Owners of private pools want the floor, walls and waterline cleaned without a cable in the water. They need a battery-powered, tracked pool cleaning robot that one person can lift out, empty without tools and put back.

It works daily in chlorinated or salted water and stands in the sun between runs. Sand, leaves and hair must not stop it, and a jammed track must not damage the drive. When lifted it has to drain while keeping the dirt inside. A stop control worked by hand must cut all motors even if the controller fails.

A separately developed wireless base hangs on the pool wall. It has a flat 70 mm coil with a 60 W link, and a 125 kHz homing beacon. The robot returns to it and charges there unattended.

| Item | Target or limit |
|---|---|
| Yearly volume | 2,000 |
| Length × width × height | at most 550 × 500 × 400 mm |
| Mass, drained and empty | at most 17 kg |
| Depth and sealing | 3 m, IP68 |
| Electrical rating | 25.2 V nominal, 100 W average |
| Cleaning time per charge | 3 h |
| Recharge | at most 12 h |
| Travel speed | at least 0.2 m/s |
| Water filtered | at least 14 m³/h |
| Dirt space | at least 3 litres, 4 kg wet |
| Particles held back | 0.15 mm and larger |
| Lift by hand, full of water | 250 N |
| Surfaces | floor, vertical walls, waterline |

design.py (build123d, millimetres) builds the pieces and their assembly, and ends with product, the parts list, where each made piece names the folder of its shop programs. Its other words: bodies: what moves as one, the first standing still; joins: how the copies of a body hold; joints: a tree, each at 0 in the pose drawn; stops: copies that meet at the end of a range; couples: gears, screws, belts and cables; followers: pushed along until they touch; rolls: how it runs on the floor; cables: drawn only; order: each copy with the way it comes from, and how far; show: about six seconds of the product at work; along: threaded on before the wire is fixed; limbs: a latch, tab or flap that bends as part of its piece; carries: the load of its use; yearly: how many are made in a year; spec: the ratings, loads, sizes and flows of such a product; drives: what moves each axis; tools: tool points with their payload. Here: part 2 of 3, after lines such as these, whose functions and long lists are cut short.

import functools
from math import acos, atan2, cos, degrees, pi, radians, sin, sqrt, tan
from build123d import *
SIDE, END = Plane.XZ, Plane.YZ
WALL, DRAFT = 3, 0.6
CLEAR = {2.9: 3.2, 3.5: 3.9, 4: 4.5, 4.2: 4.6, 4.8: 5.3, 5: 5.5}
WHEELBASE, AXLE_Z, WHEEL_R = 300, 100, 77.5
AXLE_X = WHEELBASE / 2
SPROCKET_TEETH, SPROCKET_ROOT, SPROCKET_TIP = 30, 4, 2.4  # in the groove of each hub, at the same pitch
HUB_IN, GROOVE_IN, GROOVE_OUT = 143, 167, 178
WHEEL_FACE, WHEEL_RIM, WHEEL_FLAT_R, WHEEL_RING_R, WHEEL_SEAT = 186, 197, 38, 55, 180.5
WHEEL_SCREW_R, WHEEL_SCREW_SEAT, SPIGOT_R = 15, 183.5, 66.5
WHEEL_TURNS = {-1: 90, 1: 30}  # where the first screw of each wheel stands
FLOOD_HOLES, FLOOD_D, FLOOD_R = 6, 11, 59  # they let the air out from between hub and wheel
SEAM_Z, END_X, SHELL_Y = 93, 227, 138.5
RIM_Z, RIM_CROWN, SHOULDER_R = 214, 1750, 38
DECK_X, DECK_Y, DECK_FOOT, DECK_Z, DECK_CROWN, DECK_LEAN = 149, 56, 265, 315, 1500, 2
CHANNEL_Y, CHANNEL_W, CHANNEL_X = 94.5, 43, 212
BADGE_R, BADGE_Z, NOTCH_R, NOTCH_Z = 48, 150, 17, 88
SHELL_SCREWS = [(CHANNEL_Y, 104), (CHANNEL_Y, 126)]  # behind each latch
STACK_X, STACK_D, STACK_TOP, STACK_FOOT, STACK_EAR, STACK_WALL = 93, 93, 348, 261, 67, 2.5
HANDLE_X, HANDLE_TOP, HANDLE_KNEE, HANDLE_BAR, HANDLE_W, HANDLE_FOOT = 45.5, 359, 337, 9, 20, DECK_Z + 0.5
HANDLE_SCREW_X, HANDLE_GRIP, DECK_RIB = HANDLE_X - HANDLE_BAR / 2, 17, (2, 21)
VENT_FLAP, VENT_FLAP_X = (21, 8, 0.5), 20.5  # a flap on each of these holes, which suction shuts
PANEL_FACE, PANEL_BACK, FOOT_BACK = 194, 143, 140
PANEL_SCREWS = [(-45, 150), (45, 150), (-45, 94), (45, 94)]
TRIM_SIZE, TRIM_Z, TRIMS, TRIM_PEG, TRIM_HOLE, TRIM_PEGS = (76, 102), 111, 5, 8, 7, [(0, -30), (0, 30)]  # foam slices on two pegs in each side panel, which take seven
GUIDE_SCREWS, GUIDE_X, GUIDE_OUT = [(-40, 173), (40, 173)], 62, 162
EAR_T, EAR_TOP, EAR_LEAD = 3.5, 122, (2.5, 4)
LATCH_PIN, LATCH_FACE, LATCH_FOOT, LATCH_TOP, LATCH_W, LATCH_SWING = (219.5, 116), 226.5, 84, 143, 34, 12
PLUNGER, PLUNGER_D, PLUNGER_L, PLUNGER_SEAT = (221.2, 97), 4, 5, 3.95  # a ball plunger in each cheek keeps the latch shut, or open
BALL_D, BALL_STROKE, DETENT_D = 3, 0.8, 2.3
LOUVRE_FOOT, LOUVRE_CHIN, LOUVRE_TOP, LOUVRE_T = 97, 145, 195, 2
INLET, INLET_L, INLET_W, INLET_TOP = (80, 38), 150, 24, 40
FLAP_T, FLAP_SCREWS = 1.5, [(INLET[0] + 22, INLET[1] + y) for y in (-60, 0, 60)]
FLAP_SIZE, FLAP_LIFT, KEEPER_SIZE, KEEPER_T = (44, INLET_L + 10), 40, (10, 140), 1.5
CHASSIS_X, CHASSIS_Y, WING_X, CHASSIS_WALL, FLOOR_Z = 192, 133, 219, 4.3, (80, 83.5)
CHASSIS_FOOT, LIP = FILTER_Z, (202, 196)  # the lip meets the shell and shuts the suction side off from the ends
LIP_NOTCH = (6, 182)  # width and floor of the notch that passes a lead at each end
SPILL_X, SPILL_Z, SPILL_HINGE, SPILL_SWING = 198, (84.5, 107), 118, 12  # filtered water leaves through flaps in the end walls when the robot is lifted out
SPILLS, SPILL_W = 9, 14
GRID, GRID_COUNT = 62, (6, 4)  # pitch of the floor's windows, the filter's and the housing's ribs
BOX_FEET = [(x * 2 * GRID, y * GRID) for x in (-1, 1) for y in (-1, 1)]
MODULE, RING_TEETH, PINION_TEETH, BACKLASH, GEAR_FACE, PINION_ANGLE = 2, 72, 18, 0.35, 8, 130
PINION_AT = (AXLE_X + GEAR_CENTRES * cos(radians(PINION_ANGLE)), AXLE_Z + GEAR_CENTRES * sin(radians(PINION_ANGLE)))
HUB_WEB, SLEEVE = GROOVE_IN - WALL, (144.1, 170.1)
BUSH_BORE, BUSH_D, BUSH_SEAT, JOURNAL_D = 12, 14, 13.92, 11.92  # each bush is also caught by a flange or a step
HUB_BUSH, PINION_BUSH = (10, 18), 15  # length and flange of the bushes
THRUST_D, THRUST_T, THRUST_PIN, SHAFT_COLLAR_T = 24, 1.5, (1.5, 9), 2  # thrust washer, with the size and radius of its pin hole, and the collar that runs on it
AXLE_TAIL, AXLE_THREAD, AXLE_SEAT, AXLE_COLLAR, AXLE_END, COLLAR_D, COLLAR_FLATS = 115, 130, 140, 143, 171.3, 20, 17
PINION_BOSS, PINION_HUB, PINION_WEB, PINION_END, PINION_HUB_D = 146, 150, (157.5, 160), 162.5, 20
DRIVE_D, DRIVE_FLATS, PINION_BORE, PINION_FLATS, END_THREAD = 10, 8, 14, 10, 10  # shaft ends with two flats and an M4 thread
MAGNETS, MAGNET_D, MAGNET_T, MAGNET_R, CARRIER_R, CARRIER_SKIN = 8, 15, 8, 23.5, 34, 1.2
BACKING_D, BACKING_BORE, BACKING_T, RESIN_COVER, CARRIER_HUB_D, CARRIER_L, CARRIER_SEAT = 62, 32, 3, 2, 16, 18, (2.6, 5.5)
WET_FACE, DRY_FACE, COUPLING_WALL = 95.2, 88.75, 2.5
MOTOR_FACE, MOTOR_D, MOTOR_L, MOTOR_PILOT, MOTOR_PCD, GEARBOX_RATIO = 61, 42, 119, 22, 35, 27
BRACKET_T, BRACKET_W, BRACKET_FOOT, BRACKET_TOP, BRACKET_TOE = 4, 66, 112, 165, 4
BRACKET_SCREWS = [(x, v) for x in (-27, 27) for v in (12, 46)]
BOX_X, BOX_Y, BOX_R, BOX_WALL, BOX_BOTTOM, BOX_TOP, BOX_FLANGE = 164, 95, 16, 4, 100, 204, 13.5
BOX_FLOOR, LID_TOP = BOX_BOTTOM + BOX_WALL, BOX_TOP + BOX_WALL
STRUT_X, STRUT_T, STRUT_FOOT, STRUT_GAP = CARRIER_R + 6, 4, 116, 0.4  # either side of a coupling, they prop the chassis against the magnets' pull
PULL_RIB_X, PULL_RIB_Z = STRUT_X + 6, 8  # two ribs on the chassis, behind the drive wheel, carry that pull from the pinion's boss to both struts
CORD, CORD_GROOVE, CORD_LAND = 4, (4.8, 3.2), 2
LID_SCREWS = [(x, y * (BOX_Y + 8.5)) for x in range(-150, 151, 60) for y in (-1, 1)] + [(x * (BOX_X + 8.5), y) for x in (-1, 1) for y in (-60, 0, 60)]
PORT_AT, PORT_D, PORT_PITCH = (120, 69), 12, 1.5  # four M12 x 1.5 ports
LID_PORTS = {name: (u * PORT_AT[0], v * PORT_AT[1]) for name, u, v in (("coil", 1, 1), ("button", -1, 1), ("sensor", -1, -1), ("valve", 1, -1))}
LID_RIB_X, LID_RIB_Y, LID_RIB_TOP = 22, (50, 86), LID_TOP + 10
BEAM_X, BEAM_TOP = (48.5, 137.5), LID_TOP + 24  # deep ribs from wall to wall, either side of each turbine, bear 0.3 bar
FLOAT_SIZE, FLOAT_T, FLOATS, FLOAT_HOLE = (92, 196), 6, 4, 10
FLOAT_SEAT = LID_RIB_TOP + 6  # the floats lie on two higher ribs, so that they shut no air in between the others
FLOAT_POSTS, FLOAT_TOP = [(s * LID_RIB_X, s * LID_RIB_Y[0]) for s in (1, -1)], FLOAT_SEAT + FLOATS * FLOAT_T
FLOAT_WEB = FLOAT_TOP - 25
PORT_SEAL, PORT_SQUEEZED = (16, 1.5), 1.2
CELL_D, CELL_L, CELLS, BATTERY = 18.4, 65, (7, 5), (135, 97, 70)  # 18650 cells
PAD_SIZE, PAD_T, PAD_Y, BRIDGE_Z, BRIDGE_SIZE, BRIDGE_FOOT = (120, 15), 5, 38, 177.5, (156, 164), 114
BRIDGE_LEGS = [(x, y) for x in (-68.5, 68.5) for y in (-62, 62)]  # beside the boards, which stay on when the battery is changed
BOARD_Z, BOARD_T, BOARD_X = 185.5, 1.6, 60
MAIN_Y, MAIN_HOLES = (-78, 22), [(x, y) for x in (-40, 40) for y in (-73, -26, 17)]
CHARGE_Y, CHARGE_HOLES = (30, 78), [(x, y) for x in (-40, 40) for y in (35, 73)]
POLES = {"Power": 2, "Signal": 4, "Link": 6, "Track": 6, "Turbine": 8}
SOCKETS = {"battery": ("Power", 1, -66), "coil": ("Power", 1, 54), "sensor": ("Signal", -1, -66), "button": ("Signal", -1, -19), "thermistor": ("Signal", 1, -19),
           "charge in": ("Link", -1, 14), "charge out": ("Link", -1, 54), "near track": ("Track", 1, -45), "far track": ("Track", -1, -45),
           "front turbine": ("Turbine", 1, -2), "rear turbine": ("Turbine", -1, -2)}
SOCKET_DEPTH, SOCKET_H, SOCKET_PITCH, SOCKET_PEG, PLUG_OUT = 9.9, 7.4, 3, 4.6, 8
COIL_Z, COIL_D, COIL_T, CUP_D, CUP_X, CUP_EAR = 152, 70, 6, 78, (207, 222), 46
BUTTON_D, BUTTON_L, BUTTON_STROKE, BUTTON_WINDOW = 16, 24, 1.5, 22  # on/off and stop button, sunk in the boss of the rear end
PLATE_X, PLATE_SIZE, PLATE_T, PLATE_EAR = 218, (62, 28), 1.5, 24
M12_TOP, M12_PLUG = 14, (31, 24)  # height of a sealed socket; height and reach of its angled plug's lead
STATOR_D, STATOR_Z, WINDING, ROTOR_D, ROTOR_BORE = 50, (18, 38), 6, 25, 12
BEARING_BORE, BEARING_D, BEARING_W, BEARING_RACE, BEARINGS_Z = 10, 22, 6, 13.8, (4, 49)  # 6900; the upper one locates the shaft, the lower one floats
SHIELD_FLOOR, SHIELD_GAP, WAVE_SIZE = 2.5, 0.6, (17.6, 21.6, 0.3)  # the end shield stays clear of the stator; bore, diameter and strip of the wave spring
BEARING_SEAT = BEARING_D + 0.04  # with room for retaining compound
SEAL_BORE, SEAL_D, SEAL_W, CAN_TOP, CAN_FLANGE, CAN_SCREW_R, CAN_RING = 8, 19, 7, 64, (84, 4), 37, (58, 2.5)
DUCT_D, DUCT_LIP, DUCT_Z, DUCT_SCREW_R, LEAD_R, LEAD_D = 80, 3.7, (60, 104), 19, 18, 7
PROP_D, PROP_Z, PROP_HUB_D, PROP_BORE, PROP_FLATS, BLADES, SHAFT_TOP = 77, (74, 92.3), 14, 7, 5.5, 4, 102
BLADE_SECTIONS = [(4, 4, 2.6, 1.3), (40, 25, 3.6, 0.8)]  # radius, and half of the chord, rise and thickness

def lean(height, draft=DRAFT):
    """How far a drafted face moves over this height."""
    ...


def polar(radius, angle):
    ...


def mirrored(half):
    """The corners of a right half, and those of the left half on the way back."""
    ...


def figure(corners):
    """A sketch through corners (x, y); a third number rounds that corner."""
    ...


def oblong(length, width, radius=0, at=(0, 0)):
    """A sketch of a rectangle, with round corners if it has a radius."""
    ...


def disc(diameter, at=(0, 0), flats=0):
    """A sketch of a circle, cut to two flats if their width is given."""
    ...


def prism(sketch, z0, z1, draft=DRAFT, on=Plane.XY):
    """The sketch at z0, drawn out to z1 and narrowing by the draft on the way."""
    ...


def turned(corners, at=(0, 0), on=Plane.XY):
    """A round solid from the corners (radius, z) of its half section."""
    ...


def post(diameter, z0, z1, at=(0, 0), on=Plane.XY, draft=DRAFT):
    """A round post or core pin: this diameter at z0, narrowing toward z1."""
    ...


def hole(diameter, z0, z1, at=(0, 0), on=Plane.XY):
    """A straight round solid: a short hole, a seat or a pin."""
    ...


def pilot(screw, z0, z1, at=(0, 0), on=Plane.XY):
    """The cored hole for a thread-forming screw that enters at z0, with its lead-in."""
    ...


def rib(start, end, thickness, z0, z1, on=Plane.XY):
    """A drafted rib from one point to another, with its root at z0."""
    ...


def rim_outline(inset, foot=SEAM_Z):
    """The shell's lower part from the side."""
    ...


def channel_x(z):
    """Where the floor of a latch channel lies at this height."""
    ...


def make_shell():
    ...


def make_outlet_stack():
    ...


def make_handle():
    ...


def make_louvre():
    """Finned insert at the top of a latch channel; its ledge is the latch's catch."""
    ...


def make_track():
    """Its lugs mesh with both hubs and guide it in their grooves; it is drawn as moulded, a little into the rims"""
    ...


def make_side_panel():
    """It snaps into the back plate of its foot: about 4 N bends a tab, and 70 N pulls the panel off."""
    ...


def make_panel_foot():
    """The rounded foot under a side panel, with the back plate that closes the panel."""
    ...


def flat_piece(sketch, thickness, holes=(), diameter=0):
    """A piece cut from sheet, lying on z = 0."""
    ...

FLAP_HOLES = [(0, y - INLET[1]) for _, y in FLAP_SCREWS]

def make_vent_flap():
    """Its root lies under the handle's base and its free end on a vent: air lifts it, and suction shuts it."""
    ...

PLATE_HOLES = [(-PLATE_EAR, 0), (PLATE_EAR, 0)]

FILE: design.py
def make_track_guide():
    """Carries the upper run of the track over the side panel."""
    top = AXLE_Z + WHEEL_R - 0.2
    section = figure(mirrored([(GUIDE_X - 12, top - WALL, 20), (GUIDE_X, top - 6.5), (GUIDE_X, top - 3.4), (GUIDE_X - 12, top, 23)]))
    with BuildPart() as part:
        add(prism(section, FOOT_BACK, GUIDE_OUT))
        with Locations(*GUIDE_SCREWS):
            add(post(8, FOOT_BACK, GUIDE_OUT))
            add(post(CLEAR[3.5] + 0.4, FOOT_BACK, GUIDE_OUT), mode=Mode.SUBTRACT)
    return part.part


# ---------------------------------------------------------------- chassis


def chassis_inside(z):
    """Where the inner face of a side wall lies at this height."""
    return CHASSIS_Y - CHASSIS_WALL + lean(z - FLOOR_Z[1], 0.5)


def chassis_rooms():
    """The room over the floor and the one under it."""
    top = RIM_Z + 60
    grow = chassis_inside(top) - CHASSIS_Y
    above = prism(oblong(2 * (CHASSIS_X + grow), 2 * (CHASSIS_Y + grow), 3), top, FLOOR_Z[1], 0.5)
    below = prism(oblong(2 * (CHASSIS_X - WALL), 2 * (CHASSIS_Y - WALL), 3), CHASSIS_FOOT, FLOOR_Z[0])
    return above, below


def make_chassis():
    """Flooded frame: it carries the axles, the dry housing and the shell, and lets the water up through its floor."""
    with BuildPart() as end_room:
        add(prism(oblong(2 * (CHASSIS_Y - WALL), 4 * RIM_Z), WING_X, CHASSIS_X, on=END))
        add(prism(figure([(CHASSIS_X - 1, LIP[1] - 0.3), LIP, (LIP[0], RIM_Z), (CHASSIS_X - 1, RIM_Z)]), -CHASSIS_Y, CHASSIS_Y, 0, SIDE), mode=Mode.SUBTRACT)
    spill_z, spill_h, spill_pitch = sum(SPILL_Z) / 2, SPILL_Z[1] - SPILL_Z[0], SPILL_W + WALL
    spills = [prism(oblong(SPILL_W, spill_h, 2, ((k - (SPILLS - 1) / 2) * spill_pitch, spill_z)), SPILL_X, CHASSIS_X - CHASSIS_WALL - 1, on=END) for k in range(SPILLS)]
    with BuildPart() as part:
        add(prism(rim_outline(WALL, CHASSIS_FOOT), -CHASSIS_Y, CHASSIS_Y, 0, SIDE))
        add(prism(oblong(2 * WING_X, 4 * CHASSIS_Y), CHASSIS_FOOT, RIM_Z, 0), mode=Mode.INTERSECT)
        with PolarLocations(0, 2):
            add(end_room.part, mode=Mode.SUBTRACT)
        add(list(chassis_rooms()), mode=Mode.SUBTRACT)
        idler, driven, inner = (-AXLE_X, AXLE_Z), (AXLE_X, AXLE_Z), CHASSIS_Y - CHASSIS_WALL - 1
        spokes = [(at, 18, 45 * k, AXLE_SEAT) for at in (idler, driven) for k in range(4)] + [(PINION_AT, 18, 45 + 90 * k, AXLE_SEAT) for k in range(2)]
        shell_bosses = [(side * y, z) for y, z in SHELL_SCREWS for side in (-1, 1)]
        with PolarLocations(0, 2):
            add([post(16, CHASSIS_Y, AXLE_SEAT, idler, SIDE), post(16, CHASSIS_Y, AXLE_SEAT, driven, SIDE), post(BUSH_D + 8, CHASSIS_Y, PINION_BOSS, PINION_AT, SIDE)])
            add(hole(THRUST_PIN[0] - 0.1, PINION_BOSS, PINION_BOSS + 0.9, (PINION_AT[0] + THRUST_PIN[1], PINION_AT[1]), SIDE))  # keeps the thrust washer from turning
            add([rib(Vector(at) - polar(r, turn), Vector(at) + polar(r, turn), WALL, CHASSIS_Y, top, SIDE) for at, r, turn, top in spokes])
            add([rib(Vector(PINION_AT) + (-PULL_RIB_X, z), Vector(PINION_AT) + (PULL_RIB_X, z), WALL, CHASSIS_Y, AXLE_SEAT, SIDE) for z in (-PULL_RIB_Z, PULL_RIB_Z)])
            add([post(10, CHASSIS_Y, FOOT_BACK, at, SIDE) for at in PANEL_SCREWS + GUIDE_SCREWS])
            add([post(8.5, CHASSIS_X, channel_x(z + 4) - WALL, (y, z), END) for y, z in shell_bosses])
            add([rib((y, FLOOR_Z[1]), (y, SHELL_SCREWS[1][1] + 16), 2.4, CHASSIS_X, CHANNEL_X - 8, END) for y in (-CHANNEL_Y, CHANNEL_Y)])
            add(prism(oblong(SPILLS * spill_pitch + WALL, spill_h + 2 * WALL, 4, (0, spill_z)), CHASSIS_X, SPILL_X, on=END))  # seat of the drain flap
            add([rib((-KEEPER_SIZE[1] / 2, SPILL_HINGE), (KEEPER_SIZE[1] / 2, SPILL_HINGE), WALL, CHASSIS_X, SPILL_X, END), *(post(8, CHASSIS_X, SPILL_X, (y, SPILL_HINGE), END) for _, y in FLAP_HOLES)])
            add(spills + [pilot(3.5, SPILL_X, CHASSIS_X - CHASSIS_WALL - 1, (y, SPILL_HINGE), END) for _, y in FLAP_HOLES], mode=Mode.SUBTRACT)
            add(prism(oblong(LIP_NOTCH[0] + 0.4, 2 * (RIM_Z - LIP_NOTCH[1]), 2, (0, RIM_Z)), LIP[0] + 1, CHASSIS_X - CHASSIS_WALL - 1, on=END), mode=Mode.SUBTRACT)
            step = PINION_BOSS - PINION_BUSH
            seat = [(0, inner), (BUSH_BORE / 2 + 0.4, inner), (BUSH_BORE / 2 + 0.4, step), (BUSH_SEAT / 2, step), (BUSH_SEAT / 2, PINION_BOSS - 0.5), (BUSH_SEAT / 2 + 0.4, PINION_BOSS), (0, PINION_BOSS)]
            add([hole(8.2, inner, AXLE_SEAT, idler, SIDE), hole(8.2, inner, AXLE_SEAT, driven, SIDE), turned(seat, PINION_AT, SIDE)], mode=Mode.SUBTRACT)
            add(post(7, CHASSIS_Y, inner, (-PINION_AT[0], PINION_AT[1]), SIDE), mode=Mode.SUBTRACT)  # a driver passes here to the other side's rotor screw
            add([pilot(4.2, FOOT_BACK, inner, at, SIDE) for at in PANEL_SCREWS], mode=Mode.SUBTRACT)
            add([pilot(3.5, FOOT_BACK, inner, at, SIDE) for at in GUIDE_SCREWS], mode=Mode.SUBTRACT)
            add([pilot(3.5, channel_x(z + 4) - WALL, CHASSIS_X, (y, z), END) for y, z in shell_bosses], mode=Mode.SUBTRACT)
        for y in (-CUP_EAR, CUP_EAR):
            add(post(8.5, CHASSIS_X, CUP_X[0], (y, COIL_Z), END))
            add(pilot(3.5, CUP_X[0], CHASSIS_X, (y, COIL_Z), END), mode=Mode.SUBTRACT)
        for y, _ in PLATE_HOLES:
            add(post(8.5, -CHASSIS_X, -PLATE_X, (y, BADGE_Z), END))
            add(pilot(3.5, -PLATE_X, -CHASSIS_X, (y, BADGE_Z), END), mode=Mode.SUBTRACT)
        with GridLocations(GRID, GRID, *GRID_COUNT):
            add(prism(oblong(GRID - 14, GRID - 14, 6), FLOOR_Z[1], FLOOR_Z[0], 2), mode=Mode.SUBTRACT)
        add([rib((k * GRID, 1 - CHASSIS_Y), (k * GRID, CHASSIS_Y - 1), WALL, FLOOR_Z[0], CHASSIS_FOOT) for k in range(-2, 3)])
        add([rib((1 - CHASSIS_X, k * GRID), (CHASSIS_X - 1, k * GRID), WALL, FLOOR_Z[0], CHASSIS_FOOT) for k in range(-1, 2)])
        add(post(6.6, FLOOR_Z[0], CHASSIS_FOOT))  # the sprue stands here
        with Locations(*BOX_FEET):
            add([post(15, FLOOR_Z[0], CHASSIS_FOOT), post(13.5, FLOOR_Z[1], FLOOR_Z[1] + 2)])
            add([post(10, CHASSIS_FOOT, FLOOR_Z[0]), post(9.9, FLOOR_Z[1] + 2, FLOOR_Z[1], draft=10), hole(CLEAR[4.2], *FLOOR_Z)], mode=Mode.SUBTRACT)
    return part.part


# ---------------------------------------------------------------- track drive


def gear_tooth(teeth, root, tip, backlash):
    """One tooth of 20 degrees, on x; with a negative backlash, one gap of a ring gear. Each flank is an arc through three points of its involute."""
    pitch, pressure = MODULE * teeth / 2, radians(20)
    base, involute = pitch * cos(pressure), lambda a: tan(a) - a
    half = lambda r: degrees((pi * MODULE / 2 - backlash) / (2 * pitch) + involute(pressure) - involute(acos(min(base / r, 1))))
    start = max(root, base)
    flank = [start, (2 * start + tip) / 3, tip]
    with BuildSketch() as tooth:
        with BuildLine():
            ThreePointArc(*[polar(r, -half(r)) for r in flank])
            Line(polar(tip, -half(tip)), polar(tip, half(tip)))
            ThreePointArc(*[polar(r, half(r)) for r in reversed(flank)])
            Polyline(polar(start, half(start)), *[polar(root - 0.3, side * half(start) * 1.1) for side in (1, -1)], polar(start, -half(start)))
        make_face()
    return tooth.sketch


def make_hub():
    """The inner half of a wheel: ring gear, bearing sleeve and the sprocket in the track's groove."""
    pitch, sleeve = MODULE * RING_TEETH / 2, BUSH_D / 2 + WALL
    root, teeth_from = pitch + 1.25 * MODULE, HUB_WEB - GEAR_FACE
    rim = [(root + 0.3, HUB_IN), (WHEEL_R, HUB_IN), (WHEEL_R - 0.25, GROOVE_IN - 0.8), (WHEEL_R - 1, GROOVE_IN)]
    spigot = [(SPIGOT_R + 2.8, GROOVE_IN), (SPIGOT_R + 2.65, GROOVE_OUT), (SPIGOT_R + 0.6, GROOVE_OUT), (SPIGOT_R, GROOVE_OUT - 0.6), (SPIGOT_R - 0.15, GROOVE_IN)]
    middle = [(sleeve, GROOVE_IN), (sleeve - 0.1, SLEEVE[1]), (0, SLEEVE[1]), (0, SLEEVE[0]), (sleeve - 0.25, SLEEVE[0]), (sleeve, HUB_WEB)]
    tooth = figure([(SPIGOT_R + 2, -SPROCKET_ROOT / 2), (WHEEL_R - 1.2, -SPROCKET_TIP / 2, 0.8), (WHEEL_R - 1.2, SPROCKET_TIP / 2, 0.8), (SPIGOT_R + 2, SPROCKET_ROOT / 2)])
    with BuildPart() as part:
        add(turned(rim + spigot + middle + [(pitch - 0.75 * MODULE, HUB_WEB), (pitch - 0.75 * MODULE, teeth_from), (root + 0.1, teeth_from)]))
        with PolarLocations(0, SPROCKET_TEETH):
            add(prism(tooth, GROOVE_IN, GROOVE_OUT - 0.5))
        with PolarLocations(FLOOD_R, FLOOD_HOLES):
            add(hole(FLOOD_D, HUB_WEB, GROOVE_IN), mode=Mode.SUBTRACT)
        with PolarLocations(0, 6):
            add(rib(polar(sleeve - 1, 30), polar(SPIGOT_R + 1, 30), 2.2, GROOVE_IN, SLEEVE[1] - 0.2))
            add(rib(polar(sleeve - 1, 30), polar(28, 30), 2.2, HUB_WEB, HUB_WEB - 12))
        with PolarLocations(WHEEL_SCREW_R, 3):
            add(post(11, GROOVE_IN, WHEEL_SEAT))
            add([hole(6, WHEEL_SEAT - 9, WHEEL_SEAT), post(5, WHEEL_SEAT - 9, GROOVE_IN)], mode=Mode.SUBTRACT)  # for an M5 insert
        seats = [(BUSH_SEAT / 2 + 0.4, SLEEVE[0]), (BUSH_SEAT / 2, SLEEVE[0] + 0.4), (BUSH_SEAT / 2, SLEEVE[0] + HUB_BUSH[0]), (BUSH_D / 2 - 0.5, sum(SLEEVE) / 2)]
        add(turned([(0, SLEEVE[0]), *seats, *((r, sum(SLEEVE) - v) for r, v in seats[-2::-1]), (0, SLEEVE[1])]), mode=Mode.SUBTRACT)
        with PolarLocations(0, RING_TEETH):
            add(prism(gear_tooth(RING_TEETH, pitch - 0.75 * MODULE, root, -BACKLASH / 2), teeth_from, HUB_WEB, 0), mode=Mode.SUBTRACT)
    return part.part


def axle_profile():
    """The stub axle's half section, from its M8 tail to its outer end."""
    r = JOURNAL_D / 2
    return [(3.2, AXLE_TAIL), (4, AXLE_TAIL + 0.8), (4, AXLE_SEAT), (COLLAR_D / 2, AXLE_SEAT), (COLLAR_D / 2, AXLE_COLLAR), (r, AXLE_COLLAR), (r, AXLE_END - 0.5), (r - 0.5, AXLE_END)]


def end_hole(thread, face, way):
    """A tapped hole in a shaft's end, with the drill's run-on and point."""
    core, full, deep = {4: 3.3, 5: 4.2}[thread] / 2, face + way * END_THREAD, face + way * (END_THREAD + 3)
    return turned([(0, face), (thread / 2, face), (thread / 2, full), (core, full), (core, deep), (0, deep + way * 0.6 * core)])


def flats(width, z0, z1):
    """What two flats take from a shaft."""
    return [prism(oblong(8, 30, at=(side * (width / 2 + 4), 0)), z0, z1, 0) for side in (-1, 1)]


def make_stub_axle():
    with BuildPart() as part:
        add(turned([(0, AXLE_TAIL), *axle_profile(), (0, AXLE_END)]))
        add(flats(COLLAR_FLATS, AXLE_SEAT, AXLE_COLLAR) + [end_hole(5, AXLE_END, -1)], mode=Mode.SUBTRACT)
    return part.part


# Rotor and pinion are clamped through their webs on the shaft's ends; their hubs stay clear of its shoulders.
# The magnets pull the shaft inward with 105 N, and its collar lays that on the thrust washer at 0.3 MPa.
THRUST_FACE = PINION_BOSS + THRUST_T
SHAFT_ENDS, SHAFT_SHOULDERS = (WET_FACE + CARRIER_SEAT[1], PINION_WEB[0]), (WET_FACE + CARRIER_L + 0.2, THRUST_FACE + SHAFT_COLLAR_T)


def pinion_shaft_profile():
    """The pinion shaft's half section, from the rotor's end to the pinion's."""
    end, seat, collar, r, (rotor, pinion) = DRIVE_D / 2 - 0.05, PINION_BORE / 2 - 0.05, THRUST_D / 2, JOURNAL_D / 2, SHAFT_SHOULDERS
    return [(end - 0.5, SHAFT_ENDS[0]), (end, SHAFT_ENDS[0] + 0.5), (end, rotor), (r - 0.4, rotor), (r, rotor + 0.4), (r, THRUST_FACE), (collar, THRUST_FACE),
            (collar, pinion), (seat, pinion), (seat, SHAFT_ENDS[1] - 0.5), (seat - 0.5, SHAFT_ENDS[1])]


def make_pinion_shaft():
    with BuildPart() as part:
        add(turned([(0, SHAFT_ENDS[0]), *pinion_shaft_profile(), (0, SHAFT_ENDS[1])]))
        add([flat for width, *seat in zip((DRIVE_FLATS, PINION_FLATS), SHAFT_ENDS, SHAFT_SHOULDERS) for flat in flats(width - 0.1, *seat)], mode=Mode.SUBTRACT)
        add([end_hole(4, SHAFT_ENDS[0], 1), end_hole(4, SHAFT_ENDS[1], -1)], mode=Mode.SUBTRACT)
    return part.part


def drive_bore(mouth, floor, diameter=DRIVE_D, width=DRIVE_FLATS):
    """A bore with two flats and a lead-in, for a shaft's end."""
    way, wider = (1 if floor > mouth else -1), 2 * lean(floor - mouth) - 0.05
    return [prism(disc(diameter + wider, flats=width + wider), mouth, floor), prism(disc(diameter + 0.8, flats=width + 0.8), mouth, mouth + 0.6 * way, 30)]


def make_pinion():
    pitch, teeth_from = MODULE * PINION_TEETH / 2, PINION_END - GEAR_FACE
    root = pitch - 1.25 * MODULE
    with BuildPart() as part:
        with BuildSketch(Plane.XY.offset(teeth_from)):
            Circle(root)
            with PolarLocations(0, PINION_TEETH):
                add(gear_tooth(PINION_TEETH, root, pitch + MODULE, BACKLASH / 2))
        extrude(amount=GEAR_FACE)
        add([post(2 * root - 5, teeth_from, PINION_WEB[0], draft=2), post(2 * root - 5, PINION_END, PINION_WEB[1], draft=2)], mode=Mode.SUBTRACT)
        add(prism(disc(PINION_HUB_D, flats=PINION_FLATS + 7), PINION_WEB[0], PINION_HUB))
        add([*drive_bore(PINION_HUB, PINION_WEB[0], PINION_BORE, PINION_FLATS), hole(CLEAR[4], *PINION_WEB)], mode=Mode.SUBTRACT)
    return part.part


MAGNET_BACK = CARRIER_SKIN + MAGNET_T
CARRIER_RIM = MAGNET_BACK + BACKING_T + RESIN_COVER


def make_magnet_carrier():
    """One rotor of a coupling; z = 0 faces the housing's wall."""
    hub, wall, plate = CARRIER_HUB_D / 2, BACKING_D / 2 + 0.4, CARRIER_SKIN + WALL
    with BuildPart() as part:
        add(turned([(0, 0), (CARRIER_R - 0.15, 0, 1), (CARRIER_R, CARRIER_RIM), (wall + 0.1, CARRIER_RIM), (wall, plate), (hub, plate), (hub - 0.15, CARRIER_L), (0, CARRIER_L)]))
        with PolarLocations(MAGNET_R, MAGNETS):
            add(hole(MAGNET_D + 0.1, CARRIER_SKIN, plate), mode=Mode.SUBTRACT)
        add([post(8.6, 0, CARRIER_SEAT[0]), hole(CLEAR[4], *CARRIER_SEAT), *drive_bore(CARRIER_L, CARRIER_SEAT[1])], mode=Mode.SUBTRACT)
    return part.part


def make_backing_ring():
    """Closes the magnets' field behind them."""
    return flat_piece(disc(BACKING_D), BACKING_T, [(0, 0)], BACKING_BORE)


MAGNET_PLACES = [polar(MAGNET_R, 360 * k / MAGNETS) for k in range(MAGNETS)]


def rotor_resin():
    """Poured under vacuum, it fills the carrier and keeps the water from magnets and steel."""
    with BuildPart() as part:
        add(hole(BACKING_D + 2, CARRIER_SKIN + WALL, CARRIER_RIM))
        add([make_magnet_carrier(), Pos(0, 0, MAGNET_BACK) * make_backing_ring(), hole(CARRIER_HUB_D - 1, 0, CARRIER_L)], mode=Mode.SUBTRACT)
        add([hole(MAGNET_D, CARRIER_SKIN, MAGNET_BACK, at) for at in MAGNET_PLACES], mode=Mode.SUBTRACT)
    return part.part


MOTOR_SCREWS = [polar(MOTOR_PCD / 2, 45 + 90 * k) for k in range(4)]


def make_motor_bracket():
    """Bent from sheet; its origin lies on the floor under the motor's axis, and the motor's face toward -y."""
    face, back = -MOTOR_FACE - BRACKET_T, -MOTOR_FACE
    section = [(face, BRACKET_TOP), (face, BRACKET_FOOT, 2 * BRACKET_T), (-BRACKET_TOE, BRACKET_FOOT), (-BRACKET_TOE, BRACKET_FOOT + BRACKET_T), (back, BRACKET_FOOT + BRACKET_T, BRACKET_T), (back, BRACKET_TOP)]
    with BuildPart() as part:
        add(prism(figure(section), -BRACKET_W / 2, BRACKET_W / 2, 0, END))
        fillet(part.edges().filter_by(Axis.Y).group_by(Axis.Z)[-1] + part.edges().filter_by(Axis.Z).group_by(Axis.Y)[-1], 5)
        add([hole(CLEAR[4], MOTOR_FACE, -face, (x, PINION_AT[1] + z), SIDE) for x, z in MOTOR_SCREWS], mode=Mode.SUBTRACT)
        add(hole(MOTOR_PILOT + 0.3, MOTOR_FACE, -face, (0, PINION_AT[1]), SIDE), mode=Mode.SUBTRACT)
        add([hole(4, BRACKET_FOOT, BRACKET_FOOT + BRACKET_T, (x, -v)) for x, v in BRACKET_SCREWS], mode=Mode.SUBTRACT)
    return part.part


# ---------------------------------------------------------------- dry housing


def box_plan(grow=0):
    """The housing's outline at its top, or one that lies this much further out."""
    return oblong(2 * (BOX_X + grow), 2 * (BOX_Y + grow), BOX_R + grow)


GROOVE_FLOOR = BOX_TOP - CORD_GROOVE[1]
GROOVE_EDGES = (CORD_LAND - BOX_WALL, CORD_LAND - BOX_WALL + CORD_GROOVE[0])


def box_room():
    return prism(box_plan(-BOX_WALL), BOX_TOP, BOX_FLOOR)


def make_dry_housing():
    under = GROOVE_FLOOR - 3.5
    with BuildPart() as part:
        add(prism(box_plan(), BOX_TOP, BOX_BOTTOM))
        add(prism(box_plan(BOX_FLANGE), GROOVE_FLOOR, under))
        add(prism(box_plan(GROOVE_EDGES[1] + CORD_LAND + 0.2), GROOVE_FLOOR, BOX_TOP))
        with Locations(*LID_SCREWS):
            add([post(8, GROOVE_FLOOR, BOX_TOP), post(8, under, BOX_TOP - 15)])
        for x, y in LID_SCREWS:  # ribs against the water's pressure, but none where a rotor runs
            if abs(y) < BOX_Y:
                add(rib((x - 12 * x / abs(x), y), (x, y), WALL, under, BOX_FLOOR))
            elif x * y > 0 or abs(x) < PINION_AT[0] - CARRIER_R:
                add(rib((x, y - 12 * y / abs(y)), (x, y), WALL, under, BOX_FLOOR))
        with PolarLocations(0, 2):
            reach = chassis_inside(GROOVE_FLOOR) - STRUT_GAP
            add([rib((x, 6 - BOX_Y), (x, -reach), STRUT_T, GROOVE_FLOOR, foot) for x, foot in ((PINION_AT[0] - STRUT_X, BOX_BOTTOM + 1), (PINION_AT[0] + STRUT_X, STRUT_FOOT))])
        add([rib((k * GRID / 2, 4 - BOX_Y), (k * GRID / 2, BOX_Y - 4), WALL, BOX_BOTTOM, FLOOR_Z[1] + 4) for k in range(-4, 5)])  # all one way, so that no air stays under the floor
        add(post(5.5, BOX_BOTTOM, FLOOR_Z[1]))  # the sprue stands here
        with Locations(*BOX_FEET):
            add(post(9.3, BOX_BOTTOM, FLOOR_Z[1]))
            add(pilot(4.2, FLOOR_Z[1], BOX_BOTTOM - 0.5), mode=Mode.SUBTRACT)
        add(box_room(), mode=Mode.SUBTRACT)
        with BuildSketch(Plane.XY.offset(GROOVE_FLOOR)):
            add(box_plan(GROOVE_EDGES[1]))
            add(box_plan(GROOVE_EDGES[0]), mode=Mode.SUBTRACT)
        extrude(amount=CORD_GROOVE[1], mode=Mode.SUBTRACT)
        with Locations(*LID_SCREWS):
            add(pilot(3.5, BOX_TOP, BOX_TOP - 15), mode=Mode.SUBTRACT)
        with PolarLocations(0, 2):
            thin = BOX_Y - BOX_WALL + COUPLING_WALL - lean(BOX_TOP - BOX_BOTTOM)  # the wall between the rotors is thinner
            add(prism(oblong(2 * CARRIER_R + 6, 10, at=(PINION_AT[0], -thin - 5)), BOX_BOTTOM, PINION_AT[1] + CARRIER_R + 3), mode=Mode.SUBTRACT)
            with Locations(*[(PINION_AT[0] + x, -v) for x, v in BRACKET_SCREWS]):
                add(post(8.5, BOX_FLOOR, BRACKET_FOOT))
                add(pilot(3.5, BRACKET_FOOT, BOX_FLOOR - 1.6), mode=Mode.SUBTRACT)
        with Locations(*BRIDGE_LEGS):
            add(post(8.5, BOX_FLOOR, BRIDGE_FOOT))
            add(pilot(3.5, BRIDGE_FOOT, BOX_FLOOR - 1.2), mode=Mode.SUBTRACT)
        with BuildPart(mode=Mode.PRIVATE) as fence:  # round the battery
            add(prism(oblong(BATTERY[0] + 6, BATTERY[1] + 6, 5), BOX_FLOOR, BOX_FLOOR + 8))
            add(prism(oblong(BATTERY[0] + 1.2, BATTERY[1] + 1.2, 3), BOX_FLOOR + 8, BOX_FLOOR, 3), mode=Mode.SUBTRACT)
        add(fence.part)
    return part.part


CAN_SCREWS = [polar(CAN_SCREW_R, 45 + 90 * k) for k in range(4)]


def lid_blank():
    """The lid as moulded, before its ports are tapped."""
    with BuildPart() as part:
        add(prism(box_plan(BOX_FLANGE), BOX_TOP, LID_TOP))
        with BuildPart(mode=Mode.PRIVATE) as lip:  # pilots in the housing
            add(prism(box_plan(-BOX_WALL - 0.3), BOX_TOP, BOX_TOP - 3, 8))
            add(prism(box_plan(-BOX_WALL - 2.6), BOX_TOP - 3, BOX_TOP), mode=Mode.SUBTRACT)
        add(lip.part)
        with PolarLocations(0, 2):
            add(rib((LID_RIB_X, 6 - BOX_Y), (LID_RIB_X, BOX_Y - 6), WALL, LID_TOP, FLOAT_SEAT))
            add([rib((x, -BOX_Y - 2), (x, BOX_Y + 2), WALL, LID_TOP, BEAM_TOP) for x in BEAM_X])
            add([rib((6 - BOX_X, y), (BOX_X - 6, y), WALL, LID_TOP, LID_RIB_TOP) for y in LID_RIB_Y])
            add(hole(LEAD_D, BOX_TOP, LID_TOP, (STACK_X + LEAD_R, 0)), mode=Mode.SUBTRACT)
            with Locations(*[(STACK_X + x, y) for x, y in CAN_SCREWS]):  # blind, so that no water passes
                add(post(8, BOX_TOP, LID_TOP - 12.5))
                add(pilot(3.5, LID_TOP, LID_TOP - 10), mode=Mode.SUBTRACT)
        with Locations(*LID_PORTS.values()):
            add(post(PORT_D + 7, BOX_TOP, BOX_TOP - 5))
            add(post(PORT_D - PORT_PITCH - 0.3, LID_TOP, BOX_TOP - 5), mode=Mode.SUBTRACT)
        with Locations(*FLOAT_POSTS):
            add(post(9, LID_TOP, FLOAT_TOP))
            add([pilot(4.2, FLOAT_TOP, FLOAT_WEB + WALL), post(4.5, BOX_TOP, FLOAT_WEB)], mode=Mode.SUBTRACT)  # cored from both sides, with a web that keeps the water out
        with Locations(*LID_SCREWS):
            add(hole(CLEAR[3.5], BOX_TOP, LID_TOP), mode=Mode.SUBTRACT)
    return part.part


def make_housing_lid():
    with BuildPart() as part:
        add(lid_blank())
        with Locations(*LID_PORTS.values()):
            add(hole(PORT_D, BOX_TOP - 5, LID_TOP), mode=Mode.SUBTRACT)
    return part.part


def make_float():
    """A slice of closed-cell foam that lifts 1 N. Those on the lid keep the centre of buoyancy 2 mm over the centre of mass: enough to land upright, too little to peel it off a wall."""
    return flat_piece(oblong(*FLOAT_SIZE, 8), FLOAT_T, FLOAT_POSTS, FLOAT_HOLE)


def make_trim_float():
    """It lifts 0.43 N. As many are fitted as leave the robot about 1 N heavy in water, so that the jets can hold it to a wall."""
    return flat_piece(oblong(*TRIM_SIZE, 6), FLOAT_T, TRIM_PEGS, TRIM_HOLE)


def make_battery_bridge():
    """Holds the battery down and carries both boards."""
    top = BRIDGE_Z + WALL
    with BuildPart() as part:
        add(prism(oblong(*BRIDGE_SIZE, 8), top, BRIDGE_Z))
        add([rib((-BRIDGE_LEGS[-1][0], y), (BRIDGE_LEGS[-1][0], y), 2.4, BRIDGE_Z, BRIDGE_Z - 20) for y in (-BRIDGE_LEGS[-1][1] + 7, BRIDGE_LEGS[-1][1] - 7)])
        with Locations(*BRIDGE_LEGS):
            add(post(17, BRIDGE_Z, BRIDGE_FOOT, draft=1))
            add([post(12, top, BRIDGE_FOOT + WALL, draft=1), hole(CLEAR[3.5], BRIDGE_FOOT, top)], mode=Mode.SUBTRACT)
        with Locations(*MAIN_HOLES, *CHARGE_HOLES):
            add(post(6.5, top, BOARD_Z))
            add(pilot(2.9, BOARD_Z, BRIDGE_Z), mode=Mode.SUBTRACT)
    return part.part


def make_battery_pad():
    return flat_piece(oblong(*PAD_SIZE, 3), PAD_T)


def bare_board(ys, screws):
    """With holes for the screws and for the sockets' pegs."""
    pegs = [(edge * (BOARD_X - SOCKET_PEG), y + v) for kind, edge, y in SOCKETS.values() if ys[0] < y < ys[1] for v in ((-2.35, 2.35) if POLES[kind] > 6 else (0,))]
    with BuildPart() as part:
        add(flat_piece(oblong(2 * BOARD_X, ys[1] - ys[0], 0, (0, sum(ys) / 2)), BOARD_T, screws, CLEAR[2.9]))
        add([hole(3, 0, BOARD_T, at) for at in pegs], mode=Mode.SUBTRACT)
    return part.part


def make_main_board():
    return bare_board(MAIN_Y, MAIN_HOLES)


def make_charge_board():
    return bare_board(CHARGE_Y, CHARGE_HOLES)


def make_coil_cup():
    back, face = CUP_X
    with BuildPart() as part:
        add(turned([(0, back), (CUP_D / 2, back), (CUP_D / 2 - 0.2, face, 3), (0, face)]))
        add(prism(oblong(2 * CUP_EAR + 12, 12, 3), back, back + WALL))
        add(post(CUP_D - 5, back, face - 2.5), mode=Mode.SUBTRACT)
        add([hole(CLEAR[3.5], back, back + WALL, (y, 0)) for y in (-CUP_EAR, CUP_EAR)], mode=Mode.SUBTRACT)
    return part.part


# ---------------------------------------------------------------- turbines

CAN_BORE = STATOR_D / 2 + 0.03 + lean(STATOR_Z[1], 0.5)
SEAL_Z = CAN_TOP - SEAL_W

def make_turbine_can():
    flange_r, flange, seat = CAN_FLANGE[0] / 2, CAN_FLANGE[1], BEARING_SEAT / 2
    ring, (low, high) = CAN_RING[0] / 2, (BEARINGS_Z[1] - 1, BEARINGS_Z[1] + 2)
    foot = [(CAN_BORE + 0.5, 0), (ring - 0.4, 0), (ring - 0.3, 2), (ring + 2.9, 2), (ring + 3, 0), (flange_r, 0), (flange_r - 0.1, flange)]
    outside = [(CAN_BORE + WALL, flange, 1.5), (CAN_BORE + 2.65, STATOR_Z[1] + 1), (CAN_BORE + 1.2, STATOR_Z[1] + 4), (CAN_BORE + 1.1, high, 3), (seat + WALL, high), (seat + 2.9, SEAL_Z), (SEAL_D / 2 + WALL, SEAL_Z + 2), (SEAL_D / 2 + 2.9, CAN_TOP)]
    seats = [(SEAL_D / 2 + 0.4, CAN_TOP), (SEAL_D / 2, CAN_TOP - 0.8), (SEAL_D / 2, SEAL_Z), (8.8, SEAL_Z), (8.8, BEARINGS_Z[1] + BEARING_W), (seat, BEARINGS_Z[1] + BEARING_W), (seat, low + 0.5), (seat + 0.5, low)]
    inside = [(STATOR_D / 2 - 1.6, low), (STATOR_D / 2 - 1.5, STATOR_Z[1]), (STATOR_D / 2 + 0.03, STATOR_Z[1]), (CAN_BORE, 0.5)]
    with BuildPart() as part:
        add(turned(foot + outside + seats + inside))
        add([hole(CLEAR[3.5], 0, flange, at) for at in CAN_SCREWS], mode=Mode.SUBTRACT)
        with PolarLocations(DUCT_SCREW_R, 3):
            add(post(6.8, high, CAN_TOP, draft=1.2))
            add(pilot(2.9, CAN_TOP, high + 0.5), mode=Mode.SUBTRACT)
    return part.part


def make_end_shield():
    """Bonded flush into the can; the lower bearing slides in it, on a wave spring."""
    outer, seat, floor, mouth, top = CAN_BORE - 0.1, BEARING_SEAT / 2, SHIELD_FLOOR, BEARINGS_Z[0] + BEARING_W, STATOR_Z[0] - SHIELD_GAP
    skirt = [(8, 0), (outer, 0), (outer - lean(top, 0.55), top), (outer - 1.65, top), (outer - 1.85, floor)]
    with BuildPart() as part:
        add(turned(skirt + [(seat + 2.6, floor), (seat + 2.5, mouth), (seat + 0.5, mouth), (seat, mouth - 0.5), (seat, floor), (8, floor)]))
        with PolarLocations(0, 4):
            add(rib(polar(seat + 1.5, 45), polar(outer - 1, 45), 1.8, floor, floor + 5))
        add(hole(LEAD_D + 1.5, 0, floor, (LEAD_R, 0)), mode=Mode.SUBTRACT)
    return part.part


SHAFT_SHOULDER, SEAL_TRACK = PROP_Z[1] - 1.5, (BEARINGS_Z[1] + BEARING_W + 0.5, CAN_TOP + 3)


def turbine_shaft_profile():
    """From the lower bearing up to the M5 stud. The journals are ground to k5; each step is thinner than the last, so that neither bearing nor seal is drawn over what would scar it."""
    r, body, low, high = BEARING_BORE / 2 + 0.003, ROTOR_BORE / 2 - 0.015, BEARINGS_Z[0] + BEARING_W, BEARINGS_Z[1]
    track, seat, (step, cone) = SEAL_BORE / 2, PROP_BORE / 2, SEAL_TRACK
    return [(r - 0.5, BEARINGS_Z[0]), (r, BEARINGS_Z[0] + 0.5), (r, low), (body, low), (body, high - 0.4), (body - 0.4, high), (r, high), (r, step - 0.5), (r - 0.5, step),
            (track, step), (track, cone), (seat, cone + 2), (seat, SHAFT_SHOULDER - 0.4), (seat - 0.4, SHAFT_SHOULDER), (2.5, SHAFT_SHOULDER), (2.5, SHAFT_TOP - 0.6), (1.9, SHAFT_TOP)]


def make_turbine_shaft():
    with BuildPart() as part:
        add(turned([(0, BEARINGS_Z[0]), *turbine_shaft_profile(), (0, SHAFT_TOP)]))
        add(flats(PROP_FLATS, PROP_Z[0], SHAFT_SHOULDER), mode=Mode.SUBTRACT)
    return part.part


def make_duct():
    """Shroud round the propeller; its hub plate holds the shaft seal in."""
    r, (low, high) = DUCT_D / 2, DUCT_Z
    with BuildPart() as part:
        add(turned([(r + 2, low), (r + DUCT_LIP, low), (r + DUCT_LIP - 0.05, low + 1), (r + 2.7, CAN_TOP + 1), (r + 2.2, high), (r + 0.4, high), (r, CAN_TOP)]))
        add(turned([(6, CAN_TOP), (SEAL_D / 2 + 3.1, CAN_TOP), (SEAL_D / 2 + 3.3, CAN_TOP - 2), (14.6, CAN_TOP - 2), (14.8, CAN_TOP), (23.5, CAN_TOP), (23.4, CAN_TOP + WALL), (6.1, CAN_TOP + WALL)]))
        with PolarLocations(0, 3):
            add(rib(polar(14, 60), polar(r + 1.2, 60), 2.6, CAN_TOP, PROP_Z[0] - 1))
        with PolarLocations(DUCT_SCREW_R, 3):
            add(hole(CLEAR[2.9], CAN_TOP, CAN_TOP + WALL), mode=Mode.SUBTRACT)
    return part.part


def make_propeller():
    middle = sum(PROP_Z) / 2
    with BuildPart() as blade:  # left-handed and twisted: turning anticlockwise from above, it drives the water up
        loft([END.offset(r) * figure([(-chord, middle + rise - t), (chord, middle - rise - t), (chord, middle - rise + t), (-chord, middle + rise + t)]) for r, chord, rise, t in BLADE_SECTIONS], ruled=True)
        with BuildSketch() as plan:
            add(figure([(0, 0), polar(2 * PROP_D, -29), polar(2 * PROP_D, 29)]))
            Circle(PROP_D / 2, mode=Mode.INTERSECT)
            fillet(plan.vertices().group_by(Axis.X)[1], 8)
        extrude(amount=SHAFT_TOP, mode=Mode.INTERSECT)
    with BuildPart() as part:
        add([post(PROP_HUB_D, middle, end, draft=1.5) for end in PROP_Z])
        with PolarLocations(0, BLADES):
            add(blade.part)
        for end in PROP_Z:
            add(drive_bore(end, middle, PROP_BORE + 0.1, PROP_FLATS + 0.1), mode=Mode.SUBTRACT)
    return part.part


# ---------------------------------------------------------------- bought parts


def ring(bore, diameter, z0, z1):
    return turned([(bore / 2, z0), (diameter / 2, z0), (diameter / 2, z1), (bore / 2, z1)])


@functools.cache
def tapping_screw(d, length):
    head, high = 0.95 * d, 0.83 * d
    with BuildPart() as part:
        add(turned([(0, -length), (0.1 * d, -length), (d / 2, 0.8 * d - length), (d / 2, 0), (head, 0), (head, 0.48 * d), (0.62 * d, high), (0, high)]))
        with BuildSketch(Plane.XY.offset(high)):
            Rectangle(d, 0.2 * d)
            Rectangle(0.2 * d, d)
        extrude(amount=-0.5 * d, mode=Mode.SUBTRACT)
    return part.part


@functools.cache
def button_screw(d, length):
    with BuildPart() as part:
        add(turned([(0, -length), (0.38 * d, -length), (d / 2, 0.12 * d - length), (d / 2, 0), (0.95 * d, 0), (0.95 * d, 0.08 * d), (0.86 * d, 0.22 * d), (0.65 * d, 0.42 * d), (0.38 * d, 0.55 * d), (0, 0.55 * d)]))
        with BuildSketch(Plane.XY.offset(0.55 * d)):
            RegularPolygon(0.3 * d, 6, major_radius=False)
        extrude(amount=-0.36 * d, mode=Mode.SUBTRACT)
    return part.part


def lock_nut(d, across, body, height):
    with BuildPart() as part:
        with BuildSketch():
            RegularPolygon(across / 2, 6, major_radius=False)
        extrude(amount=body)
        add(turned([(0, body), (0.47 * across, body), (0.4 * across, height), (0, height)]))
        add(hole(d, 0, height), mode=Mode.SUBTRACT)
    return part.part


def o_ring(bore, cord):
    with BuildPart() as part:
        Torus((bore + cord) / 2, cord / 2)
    return part.part


def flange_bush(length, flange):
    """The flange lies on z = 0, the sleeve below it."""
    return turned([(BUSH_BORE / 2, 1), (flange / 2, 1), (flange / 2, 0), (BUSH_D / 2, 0), (BUSH_D / 2, 1.5 - length), (BUSH_D / 2 - 0.3, 1 - length), (BUSH_BORE / 2, 1 - length)])


def bearing_ring(diameter, play=0):
    r, race, middle = diameter / 2, BEARING_RACE / 2 + play, BEARING_W / 2
    return turned([(r, 0), (race, 0), (race, middle - 1.2 + play), (race - 0.7, middle - 1.2 + play), (race - 0.7, middle + 1.2 - play), (race, middle + 1.2 - play), (race, BEARING_W), (r, BEARING_W)])


def thrust_washer():
    with BuildPart() as part:
        add(ring(BUSH_BORE + 0.1, THRUST_D, 0, THRUST_T))
        add(hole(THRUST_PIN[0], 0, THRUST_T, (THRUST_PIN[1], 0)), mode=Mode.SUBTRACT)
    return part.part


def wave_spring():
    """Three waves and a gap, drawn at its working height."""
    (bore, diameter, strip), height = WAVE_SIZE, BEARINGS_Z[0] - SHIELD_FLOOR
    level = lambda angle: height / 2 + (height - strip) / 2 * cos(radians(3 * angle))
    with BuildPart() as part:
        loft([Rot(0, 0, a) * (SIDE * oblong((diameter - bore) / 2, strip, at=((diameter + bore) / 4, level(a)))) for a in range(40, 381, 10)])
    return part.part


PLUNGER_Y = LATCH_W / 2 - 0.03  # where its collar lies on the latch's cheek
BALL_Z = (CHANNEL_W - 1) / 2 - EAR_T + lean(PLUNGER[1] - SEAM_Z) - PLUNGER_Y - sqrt(BALL_D**2 - DETENT_D**2) / 2


def plunger():
    r, bore, floor = PLUNGER_D / 2, BALL_D / 2 + 0.04, BALL_Z - BALL_D / 2 - BALL_STROKE
    return turned([(0, 0.3 - PLUNGER_L), (r - 0.3, 0.3 - PLUNGER_L), (r, 0.6 - PLUNGER_L), (r, 0), (r + 0.3, 0), (r + 0.3, 0.3), (bore - 0.16, 0.3), (bore, -0.1), (bore, floor), (0, floor)])


def plunger_ball():
    with BuildPart() as part:
        Sphere(BALL_D / 2)
    return part.part


def lid_seal():
    with BuildPart() as part:
        path = Pos(0, 0, CORD / 2) * box_plan(sum(GROOVE_EDGES) / 2).face().outer_wire()
        with BuildSketch(Plane(path @ 0, z_dir=path % 0)):
            Circle(CORD / 2)
        sweep(path=path)
    return part.part


def gearmotor():
    """Planetary gearbox, motor and encoder cap; the face lies on z = 0."""
    r = MOTOR_D / 2
    with BuildPart() as part:
        add(turned([(0, 2), (MOTOR_PILOT / 2, 2), (MOTOR_PILOT / 2, 0), (r, 0), (r, -44), (r - 1, -44), (r - 1, -46), (r, -46), (r, 15 - MOTOR_L), (r - 1, 14 - MOTOR_L), (r - 1, -MOTOR_L, 2), (0, -MOTOR_L)]))
        add([hole(DRIVE_D + 0.06, 2, -14), hole(DRIVE_D + 6.1, -10.95, -14.05), *(hole(4, 0, -8, at) for at in MOTOR_SCREWS)], mode=Mode.SUBTRACT)
    return part.part


MOTOR_SHAFT_END = DRY_FACE - CARRIER_SEAT[1] - MOTOR_FACE


def gearmotor_shaft():
    r = DRIVE_D / 2 - 0.02
    with BuildPart() as part:
        add(turned([(0, -14), (r + 3, -14), (r + 3, -11), (r, -11), (r, MOTOR_SHAFT_END - 0.5), (r - 0.5, MOTOR_SHAFT_END), (0, MOTOR_SHAFT_END)]))
        add(flats(DRIVE_FLATS - 0.1, DRY_FACE - CARRIER_L - 0.2 - MOTOR_FACE, MOTOR_SHAFT_END) + [end_hole(4, MOTOR_SHAFT_END, -1)], mode=Mode.SUBTRACT)
    return part.part


def stator():
    with BuildPart() as part:
        add(ring(ROTOR_D + 1, STATOR_D, *STATOR_Z))
        add(turned([(ROTOR_D / 2 + 2, STATOR_Z[0] - WINDING, 2), (STATOR_D / 2 - 2, STATOR_Z[0] - WINDING, 2), (STATOR_D / 2 - 2, STATOR_Z[1] + WINDING, 2), (ROTOR_D / 2 + 2, STATOR_Z[1] + WINDING, 2)]))
    return part.part


def duct_seal():
    """Foam strip in the outlet stack, drawn as the duct squeezes it, from 3 mm to 2."""
    low, high, r = CAN_TOP + 1, CAN_TOP + 7, DUCT_D / 2 + 2.7
    outer = lambda z: STACK_D / 2 - STACK_WALL + lean(STACK_TOP - LID_TOP - z, 0.5)
    return turned([(r, low), (outer(low), low), (outer(high), high), (r - 0.07, high)])


def hole_plug():
    """Closes a screwdriver hole in the chassis's side; its head lies on z = 0."""
    return turned([(0, -4), (3.7, -4), (3.7, 0), (5.5, 0), (5.5, 1.5), (0, 1.5)])


def shaft_seal():
    bore, outer = SEAL_BORE / 2, SEAL_D / 2
    return turned([(bore + 1.5, 0), (outer, 0), (outer, SEAL_W), (outer - 1.5, SEAL_W), (outer - 1.5, 2), (bore + 2, 2), (bore + 1.6, 6), (bore + 0.5, 6), (bore - 0.1, 5), (bore + 0.6, 3), (bore - 0.1, 1)])


def battery():
    """Cells between two end holders, which carry the nickel strips and the protection board."""
    length, width, height = BATTERY
    with BuildPart() as part:
        add([prism(oblong(length, width, 4), z, z + 8, 0) for z in (0, height - 8)])
        with GridLocations(19, 19, *CELLS):
            add(hole(CELL_D, (height - CELL_L) / 2, (height + CELL_L) / 2))
    return part.part


def socket_width(poles):
    return SOCKET_PITCH * poles / 2 + 3.65


def socket(poles):
    """Its mouth lies at x = 0 and faces +x."""
    with BuildPart() as part:
        add(prism(oblong(SOCKET_DEPTH, socket_width(poles), at=(-SOCKET_DEPTH / 2, 0)), 0, SOCKET_H, 0))
        add(prism(figure([(-2.5, SOCKET_H), (-0.5, SOCKET_H), (-2.5, SOCKET_H + 0.6)]), -1, 1, 0, SIDE))
        add(prism(oblong(7, socket_width(poles) - 2, at=(-3.5, 0)), 1, SOCKET_H - 1, 0), mode=Mode.SUBTRACT)
    return part.part


def plug(poles):
    top = SOCKET_H + 1.8
    latch = [(6, SOCKET_H), (6, top), (-4.5, top), (-4.5, top - 1), (-2.6, SOCKET_H + 0.1), (-2.6, top - 1), (4.5, top - 1), (4.5, SOCKET_H)]
    with BuildPart() as part:
        add(prism(oblong(PLUG_OUT, socket_width(poles), at=(PLUG_OUT / 2, 0)), 0.3, SOCKET_H, 0))
        add(prism(oblong(6.8, socket_width(poles) - 2.1, at=(-3.4, 0)), 1.05, SOCKET_H - 1.05, 0))
        add(prism(figure(latch), -1.5, 1.5, 0, SIDE))
    return part.part


def port_fitting(height, outline):
    """A hexagon on z = 0 with the M12 thread under it, and a round body of this half section over it."""
    with BuildPart() as part:
        with BuildSketch():
            RegularPolygon(8.5, 6, major_radius=False)
        extrude(amount=height)
        add(turned([(0, -8), (PORT_D / 2, -8), (PORT_D / 2, height), *outline]))
    return part.part


def sealed_socket():
    """M12 x 1 connector to IEC 61076-2-101, potted behind its contacts."""
    return port_fitting(4, [(PORT_D / 2, M12_TOP), (0, M12_TOP)])


def sealed_plug():
    """Angled, with its coupling nut screwed home; its lead leaves along x."""
    height, reach = M12_PLUG
    with BuildPart() as part:
        add(turned([(PORT_D / 2, 6), (7.3, 6), (7.3, 19), (5.5, 19), (5.5, height + 5, 3), (0, height + 5), (0, M12_TOP), (PORT_D / 2, M12_TOP)]))
        add(post(9, 0, reach, (0, height), END, 2))
    return part.part


def relief_valve():
    return port_fitting(4, [(8, 4), (8, 12, 1.5), (0, 12)])


def stop_button():
    """Its bezel lies on z = 0; the body is potted, and its lead leaves sideways."""
    r = BUTTON_D / 2
    with BuildPart() as part:
        add(turned([(0, -BUTTON_L), (r - 1, -BUTTON_L), (r - 1, -12), (r, -12), (r, 0), (r + 1.5, 0), (r + 1.5, 1), (r, 2), (0, 2)]))
        add([hole(12.2, -2, 2), hole(13.6, -3 - BUTTON_STROKE, -2)], mode=Mode.SUBTRACT)
    return part.part


def button_cap():
    return turned([(0, -3), (6.7, -3), (6.7, -2), (6, -2), (6, 3.5, 0.8), (0, 3.5)])


def button_nut():
    with BuildPart() as part:
        with BuildSketch():
            RegularPolygon(9.5, 6, major_radius=False)
            Circle(BUTTON_D / 2, mode=Mode.SUBTRACT)
        extrude(amount=-3)
    return part.part


def water_sensor():
    """Its prism reflects the light back only in air."""
    return port_fitting(5, [(PORT_D / 2, 16), (0, 22)])


def potting():
    back, face = CUP_X
    with BuildPart() as part:
        add(post(CUP_D - 5, back, face - 2.5))
        add([hole(CUP_D, back, back + 1), hole(COIL_D, face - 2.5 - COIL_T, face)], mode=Mode.SUBTRACT)
    return part.part


# ---------------------------------------------------------------- where everything stands

FLIP, OUTWARD = Rot(180, 0, 0), END.location
HALVES = [Rot(0, 0, 0), Rot(0, 0, 180)]  # near side and front end first
SIDES = [half * SIDE.location for half in HALVES]
AXLES = [side * Pos(end * AXLE_X, AXLE_Z) for side in SIDES for end in (1, -1)]  # drive wheel, then idler
WHEELS = [axle * Rot(0, 0, WHEEL_TURNS[end]) for axle, end in zip(AXLES, (1, -1, 1, -1))]
WHEEL_SCREWS = [wheel * Pos(*polar(WHEEL_SCREW_R, 120 * k)) for wheel in WHEELS for k in range(3)]
DRIVES = [side * Pos(*PINION_AT) for side in SIDES]
PINIONS = [drive * Rot(0, 0, PINION_ANGLE) for drive in DRIVES]
ROTORS = [pinion * Pos(0, 0, WET_FACE) for pinion in PINIONS] + [pinion * Pos(0, 0, DRY_FACE) * FLIP for pinion in PINIONS]  # wet, then dry
TURBINES = [half * Pos(STACK_X, 0, LID_TOP) for half in HALVES]
CHANNELS = [half * Pos(0, y) for half in HALVES for y in (-CHANNEL_Y, CHANNEL_Y)]
FLAPS = [half * Pos(FLAP_SCREWS[0][0], INLET[1], INLET_TOP) for half in HALVES]  # over the inlets, then on the end walls
FLAPS += [half * Plane((SPILL_X, 0, SPILL_HINGE), x_dir=(0, 0, 1), z_dir=(1, 0, 0)).location for half in HALVES]
PLUNGERS = [channel * Pos(PLUNGER[0], side * PLUNGER_Y, PLUNGER[1]) * Rot(-90 * side, 0, 0) for channel in CHANNELS for side in (-1, 1)]
PORTS = {name: Pos(edge * BOARD_X, y, BOARD_Z + BOARD_T) * Rot(0, 0, 90 - 90 * edge) for name, (_, edge, y) in SOCKETS.items()}
CUP, PORT_TOP = OUTWARD * Pos(0, COIL_Z), LID_TOP + PORT_SQUEEZED
BUTTON = HALVES[1] * OUTWARD * Pos(0, BADGE_Z, PLATE_X)
LEAD_RISE_X = BOX_X + BOX_FLANGE + 5.5  # where the leads of coil and button come up beside the lid; their plugs point there
SEALED = [Pos(x, y, PORT_TOP) * Rot(0, 0, degrees(atan2(-y, x / PORT_AT[0] * LEAD_RISE_X - x))) for x, y in (LID_PORTS["coil"], LID_PORTS["button"])]
ports = lambda kind: [PORTS[name] for name in SOCKETS if SOCKETS[name][0] == kind]


def placed(piece, places):
    return [place * piece for place in places]


if __name__ == "__main__":
    assembly = Compound(children=[
        Pos(0, 0, 0) * make_chassis(),  # Chassis-1
        *placed(hole_plug(), [s * Pos(-PINION_AT[0], PINION_AT[1], CHASSIS_Y) for s in SIDES]),  # Hole plug
        Pos(0, 0, 0) * make_shell(),  # Shell-1
        Pos(0, 0, 0) * make_handle(),  # Handle-1
        *placed(make_vent_flap(), [h * Pos(VENT_FLAP_X, 0, HANDLE_FOOT) for h in HALVES]),  # Vent flap
        *placed(tapping_screw(4.8, 19), [h * Pos(HANDLE_SCREW_X, 0, DECK_Z - 4) * FLIP for h in HALVES]),  # Handle screw
        *placed(make_outlet_stack(), [h * Pos(STACK_X, 0) for h in HALVES]),  # Outlet stack
        *placed(tapping_screw(3.5, 16), [h * Pos(STACK_X, y, STACK_FOOT) * FLIP for h in HALVES for y in (-STACK_EAR, STACK_EAR)]),  # Stack screw
        *placed(make_louvre(), CHANNELS),  # Louvre
        *placed(tapping_screw(3.5, 19), [c * OUTWARD * Pos(0, z, channel_x(z - 3) + LOUVRE_T) for c in CHANNELS for _, z in SHELL_SCREWS]),  # Shell screw
        *placed(make_side_panel(), SIDES),  # Side panel
        *placed(make_panel_foot(), SIDES),  # Panel foot
        *placed(tapping_screw(4.2, 13), [s * Pos(*at, PANEL_BACK) for s in SIDES for at in PANEL_SCREWS]),  # Panel screw
        *placed(make_trim_float(), [s * Pos(0, TRIM_Z, PANEL_BACK + k * FLOAT_T) for s in SIDES for k in range(TRIMS)]),  # Trim float
        *placed(make_track_guide(), SIDES),  # Track guide
        *placed(tapping_screw(3.5, 32), [s * Pos(*at, GUIDE_OUT) for s in SIDES for at in GUIDE_SCREWS]),  # Guide screw
        *placed(make_track(), [s * Pos(0, AXLE_Z) for s in SIDES]),  # Track
        *placed(make_stub_axle(), AXLES),  # Stub axle
        *placed(ring(8.4, 16, 0, 1.6), [a * Pos(0, 0, chassis_inside(AXLE_Z - 6)) * FLIP for a in AXLES]),  # Axle washer
        *placed(lock_nut(8, 13, 6.8, 9.2), [a * Pos(0, 0, chassis_inside(AXLE_Z - 6) - 1.6) * FLIP for a in AXLES]),  # Axle nut
        *placed(make_hub(), WHEELS),  # Hub
